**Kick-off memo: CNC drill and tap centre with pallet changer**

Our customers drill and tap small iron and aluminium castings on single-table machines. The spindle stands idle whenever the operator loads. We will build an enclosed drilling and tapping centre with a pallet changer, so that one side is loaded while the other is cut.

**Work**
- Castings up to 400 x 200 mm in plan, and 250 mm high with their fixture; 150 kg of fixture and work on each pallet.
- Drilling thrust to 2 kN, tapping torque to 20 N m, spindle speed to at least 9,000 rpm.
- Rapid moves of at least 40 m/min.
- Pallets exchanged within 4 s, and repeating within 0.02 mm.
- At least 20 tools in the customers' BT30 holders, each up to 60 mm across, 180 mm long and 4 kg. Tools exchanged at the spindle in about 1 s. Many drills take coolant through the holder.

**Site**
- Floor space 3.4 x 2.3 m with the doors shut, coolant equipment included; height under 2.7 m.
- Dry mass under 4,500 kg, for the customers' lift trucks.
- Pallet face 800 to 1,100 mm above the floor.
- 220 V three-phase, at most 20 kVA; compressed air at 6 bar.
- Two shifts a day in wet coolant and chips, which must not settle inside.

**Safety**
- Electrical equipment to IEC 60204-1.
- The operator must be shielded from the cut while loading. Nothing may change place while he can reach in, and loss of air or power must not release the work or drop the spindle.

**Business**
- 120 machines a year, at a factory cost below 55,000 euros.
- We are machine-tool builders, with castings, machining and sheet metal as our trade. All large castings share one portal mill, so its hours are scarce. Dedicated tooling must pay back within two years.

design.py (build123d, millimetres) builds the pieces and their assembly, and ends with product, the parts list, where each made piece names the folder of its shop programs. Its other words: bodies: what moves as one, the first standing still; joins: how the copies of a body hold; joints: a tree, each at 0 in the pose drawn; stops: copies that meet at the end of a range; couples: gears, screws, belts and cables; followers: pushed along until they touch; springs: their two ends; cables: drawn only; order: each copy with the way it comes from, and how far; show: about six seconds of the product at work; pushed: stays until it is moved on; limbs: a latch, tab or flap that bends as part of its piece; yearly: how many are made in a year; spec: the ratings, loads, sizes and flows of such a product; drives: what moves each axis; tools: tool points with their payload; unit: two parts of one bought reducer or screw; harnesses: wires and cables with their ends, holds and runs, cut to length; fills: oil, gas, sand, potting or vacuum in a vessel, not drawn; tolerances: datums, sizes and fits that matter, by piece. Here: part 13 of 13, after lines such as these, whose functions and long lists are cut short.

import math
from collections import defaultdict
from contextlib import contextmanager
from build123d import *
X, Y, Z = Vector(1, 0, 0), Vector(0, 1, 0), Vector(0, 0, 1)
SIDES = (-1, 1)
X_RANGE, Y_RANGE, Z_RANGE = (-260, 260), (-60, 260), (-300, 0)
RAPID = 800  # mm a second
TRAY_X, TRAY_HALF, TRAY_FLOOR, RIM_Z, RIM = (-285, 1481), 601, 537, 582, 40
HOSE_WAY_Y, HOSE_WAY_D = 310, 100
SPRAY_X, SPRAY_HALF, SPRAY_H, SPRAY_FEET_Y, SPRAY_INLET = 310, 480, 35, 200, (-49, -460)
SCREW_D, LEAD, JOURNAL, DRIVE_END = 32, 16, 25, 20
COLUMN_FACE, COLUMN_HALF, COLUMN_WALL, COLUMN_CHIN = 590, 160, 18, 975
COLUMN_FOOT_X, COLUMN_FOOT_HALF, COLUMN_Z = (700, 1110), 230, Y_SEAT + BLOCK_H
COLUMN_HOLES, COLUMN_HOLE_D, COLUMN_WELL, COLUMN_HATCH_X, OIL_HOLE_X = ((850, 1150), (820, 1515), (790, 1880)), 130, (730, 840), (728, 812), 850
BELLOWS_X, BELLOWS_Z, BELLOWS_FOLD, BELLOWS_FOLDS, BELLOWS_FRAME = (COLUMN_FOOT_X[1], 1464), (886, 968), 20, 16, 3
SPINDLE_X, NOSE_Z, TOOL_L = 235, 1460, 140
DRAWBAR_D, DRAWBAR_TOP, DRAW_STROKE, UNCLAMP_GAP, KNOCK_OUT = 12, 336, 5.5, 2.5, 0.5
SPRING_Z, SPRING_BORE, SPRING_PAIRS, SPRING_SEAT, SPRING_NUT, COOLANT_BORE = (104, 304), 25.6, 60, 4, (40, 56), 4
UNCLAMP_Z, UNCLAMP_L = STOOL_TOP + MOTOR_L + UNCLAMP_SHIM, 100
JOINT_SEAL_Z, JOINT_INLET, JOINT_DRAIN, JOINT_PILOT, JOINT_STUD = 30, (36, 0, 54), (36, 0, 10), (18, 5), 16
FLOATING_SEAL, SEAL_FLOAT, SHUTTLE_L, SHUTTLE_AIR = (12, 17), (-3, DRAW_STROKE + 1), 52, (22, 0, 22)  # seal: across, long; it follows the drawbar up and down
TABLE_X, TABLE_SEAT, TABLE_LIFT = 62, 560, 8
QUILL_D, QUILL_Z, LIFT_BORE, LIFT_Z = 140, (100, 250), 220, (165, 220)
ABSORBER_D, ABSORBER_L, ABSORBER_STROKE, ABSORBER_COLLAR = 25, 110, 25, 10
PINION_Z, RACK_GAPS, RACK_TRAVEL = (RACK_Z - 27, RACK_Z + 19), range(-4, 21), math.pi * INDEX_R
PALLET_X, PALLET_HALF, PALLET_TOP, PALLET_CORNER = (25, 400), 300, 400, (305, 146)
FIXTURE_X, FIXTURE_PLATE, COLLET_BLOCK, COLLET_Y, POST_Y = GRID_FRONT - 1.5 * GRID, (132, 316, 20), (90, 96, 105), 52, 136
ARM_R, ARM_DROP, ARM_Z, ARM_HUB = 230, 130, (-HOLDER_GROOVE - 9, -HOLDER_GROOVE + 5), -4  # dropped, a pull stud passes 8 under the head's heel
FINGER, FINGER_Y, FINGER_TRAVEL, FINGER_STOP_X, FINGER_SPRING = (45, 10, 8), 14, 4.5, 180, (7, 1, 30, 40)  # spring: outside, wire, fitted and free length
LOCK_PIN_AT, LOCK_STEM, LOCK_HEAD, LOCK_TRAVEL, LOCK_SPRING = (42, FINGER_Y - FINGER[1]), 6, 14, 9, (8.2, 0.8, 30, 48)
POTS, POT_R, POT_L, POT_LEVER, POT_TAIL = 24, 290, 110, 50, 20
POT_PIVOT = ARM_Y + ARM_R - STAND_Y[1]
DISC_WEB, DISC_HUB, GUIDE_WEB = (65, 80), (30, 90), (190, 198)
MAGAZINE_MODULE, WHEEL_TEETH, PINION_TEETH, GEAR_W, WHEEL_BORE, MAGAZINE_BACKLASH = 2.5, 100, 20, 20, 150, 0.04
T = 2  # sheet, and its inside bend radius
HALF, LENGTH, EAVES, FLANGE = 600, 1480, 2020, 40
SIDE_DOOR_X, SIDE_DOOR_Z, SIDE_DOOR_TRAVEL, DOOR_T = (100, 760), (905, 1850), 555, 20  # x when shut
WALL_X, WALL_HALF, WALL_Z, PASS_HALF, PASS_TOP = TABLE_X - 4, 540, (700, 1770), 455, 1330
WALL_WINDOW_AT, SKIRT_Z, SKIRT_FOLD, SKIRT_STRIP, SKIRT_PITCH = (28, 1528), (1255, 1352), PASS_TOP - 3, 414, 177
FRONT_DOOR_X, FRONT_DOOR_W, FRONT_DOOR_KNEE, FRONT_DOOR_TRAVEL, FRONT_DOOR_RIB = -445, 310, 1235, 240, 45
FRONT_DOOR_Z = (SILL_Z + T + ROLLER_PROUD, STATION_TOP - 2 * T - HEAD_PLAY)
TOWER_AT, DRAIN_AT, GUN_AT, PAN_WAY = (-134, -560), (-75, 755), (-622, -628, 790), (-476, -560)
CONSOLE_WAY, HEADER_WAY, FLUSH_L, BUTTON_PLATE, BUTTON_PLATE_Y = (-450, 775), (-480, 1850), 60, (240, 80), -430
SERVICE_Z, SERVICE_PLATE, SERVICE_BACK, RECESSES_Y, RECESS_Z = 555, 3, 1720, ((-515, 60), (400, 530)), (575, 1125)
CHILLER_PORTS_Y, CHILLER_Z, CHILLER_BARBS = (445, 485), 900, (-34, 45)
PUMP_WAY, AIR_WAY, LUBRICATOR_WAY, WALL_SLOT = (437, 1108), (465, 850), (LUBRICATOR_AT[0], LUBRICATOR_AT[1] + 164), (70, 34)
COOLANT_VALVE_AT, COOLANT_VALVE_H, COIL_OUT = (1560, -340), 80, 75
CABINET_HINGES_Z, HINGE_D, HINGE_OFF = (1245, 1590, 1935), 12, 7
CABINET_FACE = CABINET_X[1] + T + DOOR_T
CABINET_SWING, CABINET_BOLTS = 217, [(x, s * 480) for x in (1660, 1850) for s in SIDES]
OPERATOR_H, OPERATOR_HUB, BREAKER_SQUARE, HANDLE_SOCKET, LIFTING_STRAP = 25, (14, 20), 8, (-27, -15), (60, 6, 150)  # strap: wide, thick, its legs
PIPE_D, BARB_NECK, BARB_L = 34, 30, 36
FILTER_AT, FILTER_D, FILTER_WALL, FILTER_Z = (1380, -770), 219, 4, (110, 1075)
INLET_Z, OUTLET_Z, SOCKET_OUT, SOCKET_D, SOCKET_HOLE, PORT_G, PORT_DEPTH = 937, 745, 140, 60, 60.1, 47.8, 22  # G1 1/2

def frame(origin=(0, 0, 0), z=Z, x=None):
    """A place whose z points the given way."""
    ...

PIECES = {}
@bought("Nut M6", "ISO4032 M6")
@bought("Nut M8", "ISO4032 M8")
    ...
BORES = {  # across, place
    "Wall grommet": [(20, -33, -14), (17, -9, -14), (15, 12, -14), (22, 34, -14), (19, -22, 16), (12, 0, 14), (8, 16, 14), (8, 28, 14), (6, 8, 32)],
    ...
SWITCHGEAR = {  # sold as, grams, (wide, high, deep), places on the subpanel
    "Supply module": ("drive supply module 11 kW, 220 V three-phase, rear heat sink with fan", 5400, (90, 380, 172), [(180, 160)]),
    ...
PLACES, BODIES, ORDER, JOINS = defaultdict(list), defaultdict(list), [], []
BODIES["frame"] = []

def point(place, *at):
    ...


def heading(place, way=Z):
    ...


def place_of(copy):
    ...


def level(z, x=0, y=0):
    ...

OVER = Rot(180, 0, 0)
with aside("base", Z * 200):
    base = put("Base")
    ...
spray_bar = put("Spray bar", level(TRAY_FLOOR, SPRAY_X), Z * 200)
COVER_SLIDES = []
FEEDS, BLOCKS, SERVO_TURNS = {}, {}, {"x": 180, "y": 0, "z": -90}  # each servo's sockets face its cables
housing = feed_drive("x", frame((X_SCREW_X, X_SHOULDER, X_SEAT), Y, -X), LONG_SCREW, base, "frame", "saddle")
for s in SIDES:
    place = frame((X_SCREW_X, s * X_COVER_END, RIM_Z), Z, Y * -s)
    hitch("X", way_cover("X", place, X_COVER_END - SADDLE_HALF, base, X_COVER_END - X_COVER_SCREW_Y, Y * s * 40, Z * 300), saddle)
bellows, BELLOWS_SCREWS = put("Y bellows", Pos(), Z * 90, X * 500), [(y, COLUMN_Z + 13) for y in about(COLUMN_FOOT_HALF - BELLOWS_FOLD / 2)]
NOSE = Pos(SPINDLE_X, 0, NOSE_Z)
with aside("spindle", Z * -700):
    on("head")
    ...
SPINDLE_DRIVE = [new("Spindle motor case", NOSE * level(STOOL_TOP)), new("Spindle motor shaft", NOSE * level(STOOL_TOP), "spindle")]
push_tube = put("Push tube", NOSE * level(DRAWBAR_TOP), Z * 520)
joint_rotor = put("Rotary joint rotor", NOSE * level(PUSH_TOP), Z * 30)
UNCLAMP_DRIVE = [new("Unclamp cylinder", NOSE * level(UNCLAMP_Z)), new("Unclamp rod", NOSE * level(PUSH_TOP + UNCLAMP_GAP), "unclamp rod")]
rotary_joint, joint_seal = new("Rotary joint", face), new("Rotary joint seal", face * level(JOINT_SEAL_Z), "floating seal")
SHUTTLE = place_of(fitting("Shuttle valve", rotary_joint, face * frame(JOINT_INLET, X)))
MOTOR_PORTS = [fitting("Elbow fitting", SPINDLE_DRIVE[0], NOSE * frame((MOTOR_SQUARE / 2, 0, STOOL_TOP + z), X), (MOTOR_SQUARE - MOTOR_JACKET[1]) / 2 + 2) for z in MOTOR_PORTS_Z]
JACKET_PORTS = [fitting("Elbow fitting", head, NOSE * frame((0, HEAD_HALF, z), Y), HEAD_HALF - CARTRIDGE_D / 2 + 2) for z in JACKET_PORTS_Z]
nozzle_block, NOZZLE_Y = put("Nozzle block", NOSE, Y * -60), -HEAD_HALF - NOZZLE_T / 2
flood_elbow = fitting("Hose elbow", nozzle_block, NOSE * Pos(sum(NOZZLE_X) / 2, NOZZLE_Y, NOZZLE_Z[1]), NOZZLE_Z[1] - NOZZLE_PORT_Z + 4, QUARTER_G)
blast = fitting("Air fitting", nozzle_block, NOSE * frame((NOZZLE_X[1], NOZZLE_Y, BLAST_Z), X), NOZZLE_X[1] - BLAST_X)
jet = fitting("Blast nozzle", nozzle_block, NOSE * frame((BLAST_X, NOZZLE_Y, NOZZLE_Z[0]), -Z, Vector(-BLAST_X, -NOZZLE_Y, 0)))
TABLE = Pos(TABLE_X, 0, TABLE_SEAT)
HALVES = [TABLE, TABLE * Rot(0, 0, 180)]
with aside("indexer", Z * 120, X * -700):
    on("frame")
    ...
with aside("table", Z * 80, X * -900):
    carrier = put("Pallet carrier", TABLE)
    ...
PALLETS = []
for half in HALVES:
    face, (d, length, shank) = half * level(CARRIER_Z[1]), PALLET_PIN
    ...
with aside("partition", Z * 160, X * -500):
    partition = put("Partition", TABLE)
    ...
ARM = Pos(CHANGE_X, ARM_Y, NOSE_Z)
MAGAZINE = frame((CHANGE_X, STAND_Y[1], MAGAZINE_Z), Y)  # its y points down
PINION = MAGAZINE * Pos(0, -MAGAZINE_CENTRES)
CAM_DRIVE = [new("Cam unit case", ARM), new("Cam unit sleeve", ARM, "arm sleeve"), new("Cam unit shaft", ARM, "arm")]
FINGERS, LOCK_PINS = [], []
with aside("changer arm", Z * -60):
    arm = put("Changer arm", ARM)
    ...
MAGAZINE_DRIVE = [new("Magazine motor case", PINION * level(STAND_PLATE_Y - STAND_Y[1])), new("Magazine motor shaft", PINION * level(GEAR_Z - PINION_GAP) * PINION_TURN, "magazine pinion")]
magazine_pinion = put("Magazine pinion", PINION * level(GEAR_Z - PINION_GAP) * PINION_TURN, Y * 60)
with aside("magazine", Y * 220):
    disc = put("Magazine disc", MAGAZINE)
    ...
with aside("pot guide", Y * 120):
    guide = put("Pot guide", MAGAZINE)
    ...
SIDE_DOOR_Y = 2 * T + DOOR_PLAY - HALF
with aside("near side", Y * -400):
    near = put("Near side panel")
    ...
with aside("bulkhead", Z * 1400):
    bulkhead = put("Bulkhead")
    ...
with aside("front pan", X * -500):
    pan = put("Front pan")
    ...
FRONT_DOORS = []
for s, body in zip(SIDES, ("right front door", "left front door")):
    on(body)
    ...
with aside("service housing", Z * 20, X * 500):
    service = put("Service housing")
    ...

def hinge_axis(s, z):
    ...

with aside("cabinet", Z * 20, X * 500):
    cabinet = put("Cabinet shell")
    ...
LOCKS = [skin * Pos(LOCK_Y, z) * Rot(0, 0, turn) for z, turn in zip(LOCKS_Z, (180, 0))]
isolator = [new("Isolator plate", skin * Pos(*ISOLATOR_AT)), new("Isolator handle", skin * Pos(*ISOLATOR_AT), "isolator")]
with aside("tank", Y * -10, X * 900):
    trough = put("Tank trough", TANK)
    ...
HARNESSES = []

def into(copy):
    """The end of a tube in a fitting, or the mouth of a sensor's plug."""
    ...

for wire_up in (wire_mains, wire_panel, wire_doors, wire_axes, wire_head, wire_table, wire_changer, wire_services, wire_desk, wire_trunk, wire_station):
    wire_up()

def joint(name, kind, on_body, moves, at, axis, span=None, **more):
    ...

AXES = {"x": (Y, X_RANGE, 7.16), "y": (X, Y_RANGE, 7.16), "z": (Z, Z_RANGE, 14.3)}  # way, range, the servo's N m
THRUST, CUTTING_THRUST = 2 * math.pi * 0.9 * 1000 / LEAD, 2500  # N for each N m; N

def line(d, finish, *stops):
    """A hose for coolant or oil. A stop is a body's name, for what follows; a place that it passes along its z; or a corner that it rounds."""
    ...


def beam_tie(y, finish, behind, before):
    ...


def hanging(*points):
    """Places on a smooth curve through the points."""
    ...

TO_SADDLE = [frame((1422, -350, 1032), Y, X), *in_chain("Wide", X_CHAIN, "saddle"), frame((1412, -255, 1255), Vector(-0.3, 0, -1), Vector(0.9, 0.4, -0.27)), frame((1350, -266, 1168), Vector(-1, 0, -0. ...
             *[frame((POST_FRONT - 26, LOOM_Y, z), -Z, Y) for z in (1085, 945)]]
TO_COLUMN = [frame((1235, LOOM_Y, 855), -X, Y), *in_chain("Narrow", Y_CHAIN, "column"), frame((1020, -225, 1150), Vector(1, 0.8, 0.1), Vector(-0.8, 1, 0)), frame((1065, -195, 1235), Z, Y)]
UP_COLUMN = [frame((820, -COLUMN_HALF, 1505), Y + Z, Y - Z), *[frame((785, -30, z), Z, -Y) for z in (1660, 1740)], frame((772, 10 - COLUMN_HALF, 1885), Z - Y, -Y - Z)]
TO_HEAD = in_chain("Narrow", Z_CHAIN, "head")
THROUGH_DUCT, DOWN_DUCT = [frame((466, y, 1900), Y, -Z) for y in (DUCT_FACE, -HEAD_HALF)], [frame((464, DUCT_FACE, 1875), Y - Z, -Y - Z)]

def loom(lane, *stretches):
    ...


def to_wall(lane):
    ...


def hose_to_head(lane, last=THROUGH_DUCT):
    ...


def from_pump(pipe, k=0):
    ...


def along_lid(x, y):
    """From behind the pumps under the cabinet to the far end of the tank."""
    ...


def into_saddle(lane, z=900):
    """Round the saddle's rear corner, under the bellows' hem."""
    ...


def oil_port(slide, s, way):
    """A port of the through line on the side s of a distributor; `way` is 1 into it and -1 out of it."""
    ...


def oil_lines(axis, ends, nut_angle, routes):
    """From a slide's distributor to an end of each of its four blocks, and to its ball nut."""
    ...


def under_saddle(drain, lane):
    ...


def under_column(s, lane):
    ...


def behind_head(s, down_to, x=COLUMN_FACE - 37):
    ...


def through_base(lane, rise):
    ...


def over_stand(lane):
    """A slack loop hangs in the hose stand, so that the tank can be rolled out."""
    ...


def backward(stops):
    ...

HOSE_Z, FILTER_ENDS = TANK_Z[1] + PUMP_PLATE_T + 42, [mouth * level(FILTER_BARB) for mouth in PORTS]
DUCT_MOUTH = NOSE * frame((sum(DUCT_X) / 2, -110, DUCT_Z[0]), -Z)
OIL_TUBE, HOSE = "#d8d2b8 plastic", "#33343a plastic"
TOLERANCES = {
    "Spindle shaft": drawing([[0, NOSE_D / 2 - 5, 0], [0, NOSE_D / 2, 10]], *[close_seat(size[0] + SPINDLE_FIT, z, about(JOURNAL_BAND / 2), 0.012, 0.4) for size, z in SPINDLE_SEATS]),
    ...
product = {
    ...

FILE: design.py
    "pieces": PIECES,
    "bodies": BODIES,
    "joins": JOINS,
    "joints": [
        *[joint(f"{a} axis", "slide", FEEDS[a]["fixed"], FEEDS[a]["moving"], place_of(FEEDS[a]["nut"]).position, way, span) for a, (way, span, _) in AXES.items()],
        *[joint(f"{a} screw", "hinge", feed["fixed"], f"{a} screw", feed["place"].position, heading(feed["place"])) for a, feed in FEEDS.items()],
        *[joint(body, "slide", FEEDS[a]["fixed"], body, place_of(box).position, AXES[a][0], [share * end for end in AXES[a][1]]) for body, a, share, box, _ in COVER_SLIDES],
        joint("spindle", "hinge", "head", "spindle", NOSE.position, -Z),
        joint("unclamp", "slide", "head", "unclamp rod", point(NOSE, 0, 0, UNCLAMP_Z + 50), -Z, (0, DRAW_STROKE + UNCLAMP_GAP)),
        joint("drawbar", "slide", "spindle", "drawbar", point(NOSE, 0, 0, SPRING_Z[1]), -Z, (0, DRAW_STROKE)),
        joint("floating seal", "slide", "head", "floating seal", point(place_of(joint_seal), 0, 0, 10), -Z, SEAL_FLOAT),
        joint("knock-out", "slide", "spindle", "tool", NOSE.position, -Z, (0, KNOCK_OUT)),
        joint("table lift", "slide", "frame", "lift piston", point(TABLE, 0, 0, LIFT_Z[0]), Z, (0, TABLE_LIFT)),
        joint("table turn", "hinge", "lift piston", "table", point(TABLE, 0, 0, LIFT_Z[0]), Z, (0, 180), after={"table lift": TABLE_LIFT}),
        joint("rack", "slide", "frame", "rack", place_of(rack).position, -Y, (0, RACK_TRAVEL)),
        *[joint(body, "slide", "frame", body, place_of(case).position, Y, (-pressed, ABSORBER_STROKE - pressed)) for body, (case, _, pressed) in ABSORBERS.items()],
        joint("magazine", "hinge", "frame", "magazine", point(MAGAZINE, 0, 0, DISC_WEB[0]), Y),
        joint("magazine pinion", "hinge", "frame", "magazine pinion", PINION.position, Y),
        joint("tilt fork", "slide", "frame", "tilt fork", rod_end.position, -Z, (0, 2 * POT_LEVER)),
        joint("pot tilt", "hinge", "magazine", "tilting pot", point(MAGAZINE, 0, POT_R, POT_PIVOT), -X, (0, 90)),
        joint("arm turn", "hinge", "frame", "arm sleeve", point(ARM, 0, 0, 120), Z, (0, 270)),
        joint("arm drop", "slide", "arm sleeve", "arm", point(ARM, 0, 0, 120), -Z, (0, ARM_DROP)),
        *[joint(body, "slide", "arm", body, place_of(spring).position, -heading(place_of(spring)), (0, FINGER_TRAVEL)) for body, _, _, spring in FINGERS],
        *[joint(body, "slide", "arm", body, place_of(spring).position, Z, (0, LOCK_TRAVEL)) for body, _, spring in LOCK_PINS],
        joint("side door", "slide", "frame", "side door", (SIDE_DOOR_X[1], SIDE_DOOR_Y, SIDE_DOOR_Z[0]), X, (-SIDE_DOOR_TRAVEL, 0)),
        *[joint(body, "slide", "frame", body, (FRONT_DOOR_X, s * FRONT_DOOR_W / 2, FRONT_DOOR_Z[0]), Y * s, (0, FRONT_DOOR_TRAVEL))
          for s, body in zip(SIDES, ("right front door", "left front door"))],
        joint("near cabinet door", "hinge", "frame", "near cabinet door", hinge_axis(-1, CABINET_HINGES_Z[1]).position, -Z, (0, CABINET_SWING),
              after={"lower lock": 90, "upper lock": 90}),
        joint("far cabinet door", "hinge", "frame", "far cabinet door", hinge_axis(1, CABINET_HINGES_Z[1]).position, Z, (0, CABINET_SWING), lifts_off=True,
              after={"lower lock": 90, "upper lock": 90, "near cabinet door": 90}),
        *[joint(body, "hinge", "near cabinet door", body, face.position, X * s, (0, 90)) for s, face, body in zip(SIDES, LOCKS, ("lower lock", "upper lock"))],
        joint("isolator", "hinge", "near cabinet door", "isolator", place_of(isolator[0]).position, X, (0, 90), holds_by=isolator),
        joint("breaker shaft", "hinge", "frame", "breaker shaft", point(place_of("Main breaker-1"), 0, 0, SWITCHGEAR["Main breaker"][2][2] + OPERATOR_H), X, (0, 90)),
    ],
    "stops": [
        {"joint": "side door", "at": -SIDE_DOOR_TRAVEL, "between": [side_door, SIDE_STOPS[0]]},
        {"joint": "side door", "at": 0, "between": [side_door, SIDE_STOPS[1]]},
        *[{"joint": body, "at": at, "between": [FRONT_DOORS[k], other]} for k, body in enumerate(("right front door", "left front door"))
          for at, other in ((0, SHUT_STOP), (FRONT_DOOR_TRAVEL, FRONT_STOPS[k]))],
        {"joint": "table lift", "at": TABLE_LIFT, "between": [piston, lift_cover]},
        *[{"joint": "table turn", "at": at, "between": [carrier, case]} for at, (case, _, _) in zip((0, 180), ABSORBERS.values())],
        *[{"joint": body, "at": end - pressed, "between": [rod, case]} for body, (case, rod, pressed) in ABSORBERS.items() for end in (0, ABSORBER_STROKE)],
        {"joint": "knock-out", "at": 0, "between": [holder, spindle]},
        *[{"joint": body, "at": at, "between": [finger, other]} for body, finger, pin, _ in FINGERS for at, other in ((0, arm), (FINGER_TRAVEL, pin))],
        *[{"joint": body, "at": LOCK_TRAVEL, "between": [pin, arm]} for body, pin, _ in LOCK_PINS],
    ],
    "couples": [
        *[{"follows": f"{a} screw", "drive": f"{a} axis", "ratio": -360 / LEAD * round(heading(feed["place"]).dot(AXES[a][0])), "between": [feed["screw"], feed["nut"]], "unit": True}
          for a, feed in FEEDS.items()],
        *[{"follows": body, "drive": f"{a} axis", "ratio": share, "between": [box, last]} for body, a, share, box, last in COVER_SLIDES],  # by the covers' own scissors
        {"follows": "rack", "drive": "table turn", "ratio": RACK_TRAVEL / 180, "between": [rack, pinion]},
        {"follows": "magazine pinion", "drive": "magazine", "ratio": -WHEEL_TEETH / PINION_TEETH, "between": [magazine_pinion, wheel]},
    ],
    "followers": [
        {"joint": "drawbar", "between": [push_tube, UNCLAMP_DRIVE[1]], "toward": -1},
        {"joint": "floating seal", "between": [joint_seal, joint_rotor], "toward": 1},
        {"joint": "knock-out", "between": [holder, drawbar], "toward": -1},
        {"joint": "pot tilt", "between": [STUDS[0], tilt_fork], "pushed": True},
        {"joint": "breaker shaft", "between": [breaker_shaft, isolator[1]], "pushed": True},
        *[{"joint": body, "between": [rod, carrier], "toward": -1} for body, (_, rod, _) in ABSORBERS.items()],
        *[{"joint": name, "between": [name, partition, edging], "toward": -1} for name in SKIRTS],
        *[{"joint": body, "between": [finger, holder], "toward": -1} for body, finger, _, _ in FINGERS],
        *[{"joint": body, "between": [pin, CAM_DRIVE[0]], "toward": 1} for body, pin, _ in LOCK_PINS],
    ],
    "limbs": [{"name": name, "of": skirt, "box": [[-T, 0, SKIRT_Z[0] - 1], [T, PASS_HALF + 1, SKIRT_FOLD]], "at": [WALL_X - T / 2, s * PASS_HALF / 2, SKIRT_FOLD], "axis": Y * s, "range": [0, 80]}
              for s, (name, skirt) in zip(SIDES, SKIRTS.items())],
    "springs": [
        {"copy": springs, "from": ["spindle", point(NOSE, 0, 0, SPRING_Z[0])], "to": ["drawbar", point(NOSE, 0, 0, SPRING_Z[1])]},
        *[{"copy": spring, "from": ["arm", place_of(spring).position], "to": [body, point(place_of(spring), 0, 0, FINGER_SPRING[2])]} for body, _, _, spring in FINGERS],
        *[{"copy": spring, "from": ["arm", place_of(spring).position], "to": [body, point(place_of(spring), 0, 0, LOCK_SPRING[2])]} for body, _, spring in LOCK_PINS],
        {"copy": bellows, "from": ["saddle", (BELLOWS_X[1], 0, COLUMN_Z + 13)], "to": ["column", (BELLOWS_X[0], 0, COLUMN_Z + 13)]},  # it folds between its end frames
    ],
    "harnesses": HARNESSES,
    "cables": [  # hoses for oil and coolant, and the ties round the camera beam
        # slideway oil: from the lubricator through the three distributors, and from these to twelve blocks and three nuts
        line(6, OIL_TUBE, frame((SERVICE_BACK + T, LUBRICATOR_WAY[0] + 24, LUBRICATOR_WAY[1]), -X), (1530, -130, 935), (1525, -380, 1075), *to_wall("oil"), *loom("oil", TO_SADDLE), *into_saddle(0), (1368, -140, 900), (1330, -140, 825), (940, -125, 825), oil_port("saddle", -1, 1)),
        line(6, OIL_TUBE, "saddle", oil_port("saddle", 1, -1), (830, -105, 825), (830, -166, 825), (1330, -160, 825), (1368, -160, 900), *into_saddle(-7)[::-1], *loom("oil", TO_COLUMN), (1000, -185, 1290), (900, -175, 1290), (775, -185, 1240), (775, -169, 1110),
             oil_port("column", -1, 1)),
        line(6, OIL_TUBE, "column", oil_port("column", 1, -1), (700, -175, 1110), (700, -200, 1400), (810, -230, 1470), *loom("oil", UP_COLUMN, TO_HEAD, THROUGH_DUCT), (450, 0, 1921), oil_port("head", 1, 1)),
        *oil_lines("x", (1, -1, 1, -1), 157.5, [under_saddle(0, -6), under_saddle(0, 6), under_saddle(1, 0), under_saddle(1, -6), under_saddle(1, 6)]),
        *oil_lines("y", (1, -1, 1, -1), 22.5, [under_column(-1, -4), under_column(-1, 4), under_column(-1, 0) + [(OIL_HOLE_X, -150, COLUMN_Z - 10)], under_column(1, -4), under_column(1, 4)]),
        *oil_lines("z", (1, 1, 1, 1), 22.5, [behind_head(-1, 1700), [], behind_head(-1, 1870, COLUMN_FACE - 28), behind_head(1, 1700), []]),
        # coolant: flood pump to nozzle; pressure pump by filter and valve to the spindle; flush pump to the pan; pressure pump to the gun
        line(19, HOSE, from_pump("Flood pipe"), (2045, -905, 448), (1965, -905, 330), (1965, -760, HOSE_Z - 20), (1965, -470, HOSE_Z - 10), (1660, -470, HOSE_Z), *along_lid(1660, 610),
             *over_stand(30), place_of(floor_entry) * Pos(*BORES["Floor grommet"][0][1:]), (1640, 300, 800), (1550, 100, 1060), (1550, -400, 1055),
             *hose_to_head("flood", DOWN_DUCT), DUCT_MOUTH, place_of(flood_elbow) * frame((36, 0, 18), -X)),
        line(27, HOSE, from_pump("Pressure pipe"), (1975, -916, 458), (1938, -790, HOSE_Z - 10), (1938, -505, HOSE_Z - 18), (1520, -505, HOSE_Z - 18), (1250, -630, 250),
             (1240, -630, 850), (1070, -630, 850), (1070, FILTER_AT[1], INLET_Z), FILTER_ENDS[0] * OVER),
        line(27, HOSE, FILTER_ENDS[1], (1690, FILTER_AT[1], OUTLET_Z), (1640, -620, 370), (*COOLANT_VALVE_AT, 370), COOLANT_VALVE * level(-BARB_L - 10)),
        line(12, HOSE, COOLANT_VALVE * level(COOLANT_VALVE_H), (*COOLANT_VALVE_AT, 800), (1525, -370, 1040),
             *hose_to_head("through coolant"), (470, 20, 1900), point(place_of(rotary_joint), 225, 20, JOINT_INLET[2]), SHUTTLE * level(SHUTTLE_L) * OVER),
        line(10, HOSE, "head", place_of(rotary_joint) * frame(JOINT_DRAIN, X), (440, -20, 2340), (445, -30, 2050), (410, -60, 1880), (412, -95, 1800), DUCT_MOUTH * Pos(-36, -18)),  # the joint's leak drain
        line(27, HOSE, place_of(flush_nozzle) * level(FLUSH_L + BARB_L), (DRAIN_AT[0], -440, DRAIN_AT[1]), (DRAIN_AT[0], SPRAY_INLET[1], TRAY_FLOOR + SPRAY_H),
             place_of(spray_bar) * frame((*SPRAY_INLET, SPRAY_H), X)),
        line(36, "#7d6528 plastic", from_pump("Flush pipe"), (2240, -930, 354), (2142, -930, 320), (2142, -760, HOSE_Z), (2142, -340, HOSE_Z), *along_lid(1695, 577), *over_stand(-20),
             *backward([frame((DRAIN_AT[0], -HALF - 36, DRAIN_AT[1] - 62), -Z), *hanging((-68, -640, 547), (-30, -625, 452)), *through_base(-25, 20)])),
        line(22, "#575d66 plastic", from_pump("Pressure pipe", 1), (1965, -841, 458), (1965, -740, HOSE_Z + 20), (1950, -500, HOSE_Z + 15), (1635, -500, HOSE_Z), *along_lid(1635, HOSE_WAY_Y),
             *backward([frame(Vector(GUN_AT) - Z * 62, -Z), *hanging((-572, -640, 498), (-475, -640, 268), (-300, -645, 160), (-124, -650, 219), (2, -620, 330)), *through_base(8, 20)])),
        # cooling oil: through the spindle's jacket, then the motor's, and back to the couplings of a chiller that stands apart; 770 W warm 4 L/min by 7 K
        *[line(8, OIL_TUBE, coupling * level(CHILLER_BARBS[0]) * OVER, (1570, y, 940), (1570, y - 300, 1090), (1570, y - 850, 1090), *hose_to_head(lane), *route, into(port))
          for y, coupling, lane, port, route in zip((450, 480), CHILLER_PORTS, ("jacket", "jacket return"), (JACKET_PORTS[0], MOTOR_PORTS[1]),
                                                    ([(430, 102, 1915), point(into(JACKET_PORTS[0]), 0, 0, -173)], [(425, 85, 1940), (425, 85, 2200), point(into(MOTOR_PORTS[1]), 0, 0, -55)]))],
        line(8, OIL_TUBE, "head", into(JACKET_PORTS[1]) * OVER, point(into(JACKET_PORTS[1]), 0, 0, -143), (400, 95, 1880), (400, 70, 1960), point(into(MOTOR_PORTS[0]), 0, 0, -48), into(MOTOR_PORTS[0])),
        *[line(16, "#6d7078 plastic", *[CHILLER_PORTS[k] * level(out) for out in (CHILLER_BARBS[1], CABINET_FACE - SERVICE_BACK)],
               *hanging((2030, 520 + 20 * k, 860 + 30 * k), (2075, 600, 950 + 20 * k), (2000, 620, 1020 + 30 * k), (1925, 580, 1010 + 30 * k))) for k in range(2)],
        *[beam_tie(y, "black plastic", *leads) for y, *leads in ((286, 6, 0), (276, 6, 0), (-225, 12, 8))],
        *[beam_tie(y, "#e3dcae plastic", *leads) for y, *leads in ((266, 6, 0), (50, 12, 0))],
    ],
    "drives": [
        *[{"joint": f"{a} axis", "by": FEEDS[a]["motor"], "rated": round(torque * THRUST), "peak": round(3 * torque * THRUST), "speed": RAPID, "brake": a == "z"}
          for a, (_, _, torque) in AXES.items()],
        {"joint": "spindle", "by": SPINDLE_DRIVE, "rated": 26, "peak": 48, "speed": 60000},
        {"joint": "unclamp", "by": UNCLAMP_DRIVE, "rated": 8000, "peak": 8000, "speed": 80},
        {"joint": "table lift", "by": [indexer, piston], "rated": 13500, "peak": 13500, "speed": 30},
        {"joint": "table turn", "by": INDEX_DRIVE, "rated": 210, "peak": 226, "speed": 90},  # the laden table and the cylinder's push give an absorber 85 N m
        {"joint": "magazine", "by": MAGAZINE_DRIVE, "rated": 100, "peak": 200, "speed": 60, "brake": True},
        {"joint": "tilt fork", "by": TILT_DRIVE, "rated": 410, "peak": 480, "speed": 250},
        {"joint": "arm turn", "by": CAM_DRIVE[:2], "rated": 40, "peak": 100, "speed": 600, "brake": True},
        {"joint": "arm drop", "by": CAM_DRIVE[1:], "rated": 600, "peak": 1500, "speed": 600, "brake": True},
    ],
    "tools": [
        {"on": holder, "at": point(NOSE, 0, 0, -TOOL_L), "payload_kg": 5},
        *[{"on": pallet, "at": point(half, FIXTURE_X, 0, PALLET_TOP), "payload_kg": 200} for half, pallet in zip(HALVES, PALLETS)],
    ],
    "fills": [{"in": trough, "of": "water", "litres": 200}, {"in": "Lubricator tank-1", "of": "mineral oil", "litres": 2.5}],
    "tolerances": TOLERANCES,
    "order": ORDER,
    "show": [
        {"move": {"side door": -SIDE_DOOR_TRAVEL, "table lift": TABLE_LIFT}, "seconds": 0.5},
        {"move": {"table turn": 180}, "seconds": 2},
        {"move": {"table lift": 0}, "seconds": 0.3},
        {"move": {"x axis": -COLLET_Y, "y axis": TABLE_X + FIXTURE_X - SPINDLE_X, "spindle": 720}, "seconds": 0.4},
        {"move": {"z axis": -235, "spindle": 2160}, "seconds": 0.6},
        {"move": {"z axis": 0, "spindle": 3600}, "seconds": 0.5},
        {"move": {"x axis": X_RANGE[1], "y axis": Y_RANGE[1], "tilt fork": 2 * POT_LEVER}, "seconds": 0.6},
        {"move": {"arm turn": 90}, "seconds": 0.2},
        {"move": {"unclamp": DRAW_STROKE + UNCLAMP_GAP}, "seconds": 0.1},
        {"move": {"unclamp": 0}, "seconds": 0.1},
        {"move": {"arm turn": 0}, "seconds": 0.2},
        {"move": {"x axis": 0, "y axis": 0, "tilt fork": 0}, "seconds": 0.5},
        {"move": {"arm drop": ARM_DROP}, "seconds": 0.15},
        {"move": {"arm turn": 180}, "seconds": 0.3},
        {"move": {"arm drop": 0}, "seconds": 0.15},
        {"move": {"magazine": 45, "side door": 0, "right front door": FRONT_DOOR_TRAVEL, "left front door": FRONT_DOOR_TRAVEL}, "seconds": 0.8},
    ],
    "spec": {
        "size": [2990, 2020, 2450],
        "grams": 3700000,
        "volts": 220,
        "watts": 16000,
        "mates": [[spindle, "BT30 spindle"], ["Motor bracket-1", "servo 130 input"], ["Nut housing-1", "nut housing 32"], [flange, "ISO mounting 100"],
                  [nozzle_block, "G1/4 port", place_of(flood_elbow).position, Z]],
        "work": [{"drive": f"{a} axis", "by": "motor", "out": f"{a} axis", "travel": span[1] - span[0], "newtons": CUTTING_THRUST, "rated": round(torque * THRUST)}
                 for a, (_, span, torque) in AXES.items()],
        "loads": [{"on": holder, "newtons": CUTTING_THRUST, "way": Z}, *[{"on": pallet, "newtons": 2000, "way": -Z} for pallet in PALLETS]],
        "flows": [
            *[{"of": "mineral oil", "bar": 3, "in": point(into(low), 0, 0, 3), "out": point(into(high), 0, 0, 3), "bore": 3.5} for low, high in (JACKET_PORTS, MOTOR_PORTS)],
            {"of": "water", "bar": 2, "in": point(place_of(flood_elbow), 33, 0, 18), "out": point(place_of("Coolant nozzle-1"), 0, 76, 67.5), "bore": 5},
            {"of": "water", "bar": 10, "in": point(FILTER_ENDS[0], 0, 0, -3), "out": point(FILTER_ENDS[1], 0, 0, -3), "bore": 2.5},  # the basket's slots are narrowest
            {"of": "water", "bar": 10, "in": point(SHUTTLE, 0, 0, SHUTTLE_L - 3), "out": point(NOSE, 0, 0, 3 - TOOL_L), "bore": 1.5},  # through the spindle
            {"of": "air", "bar": 6, "in": point(into(blast), 0, 0, 3), "out": point(place_of(jet), 27.5, 0, 25), "bore": 2.5},
        ],
    },
}
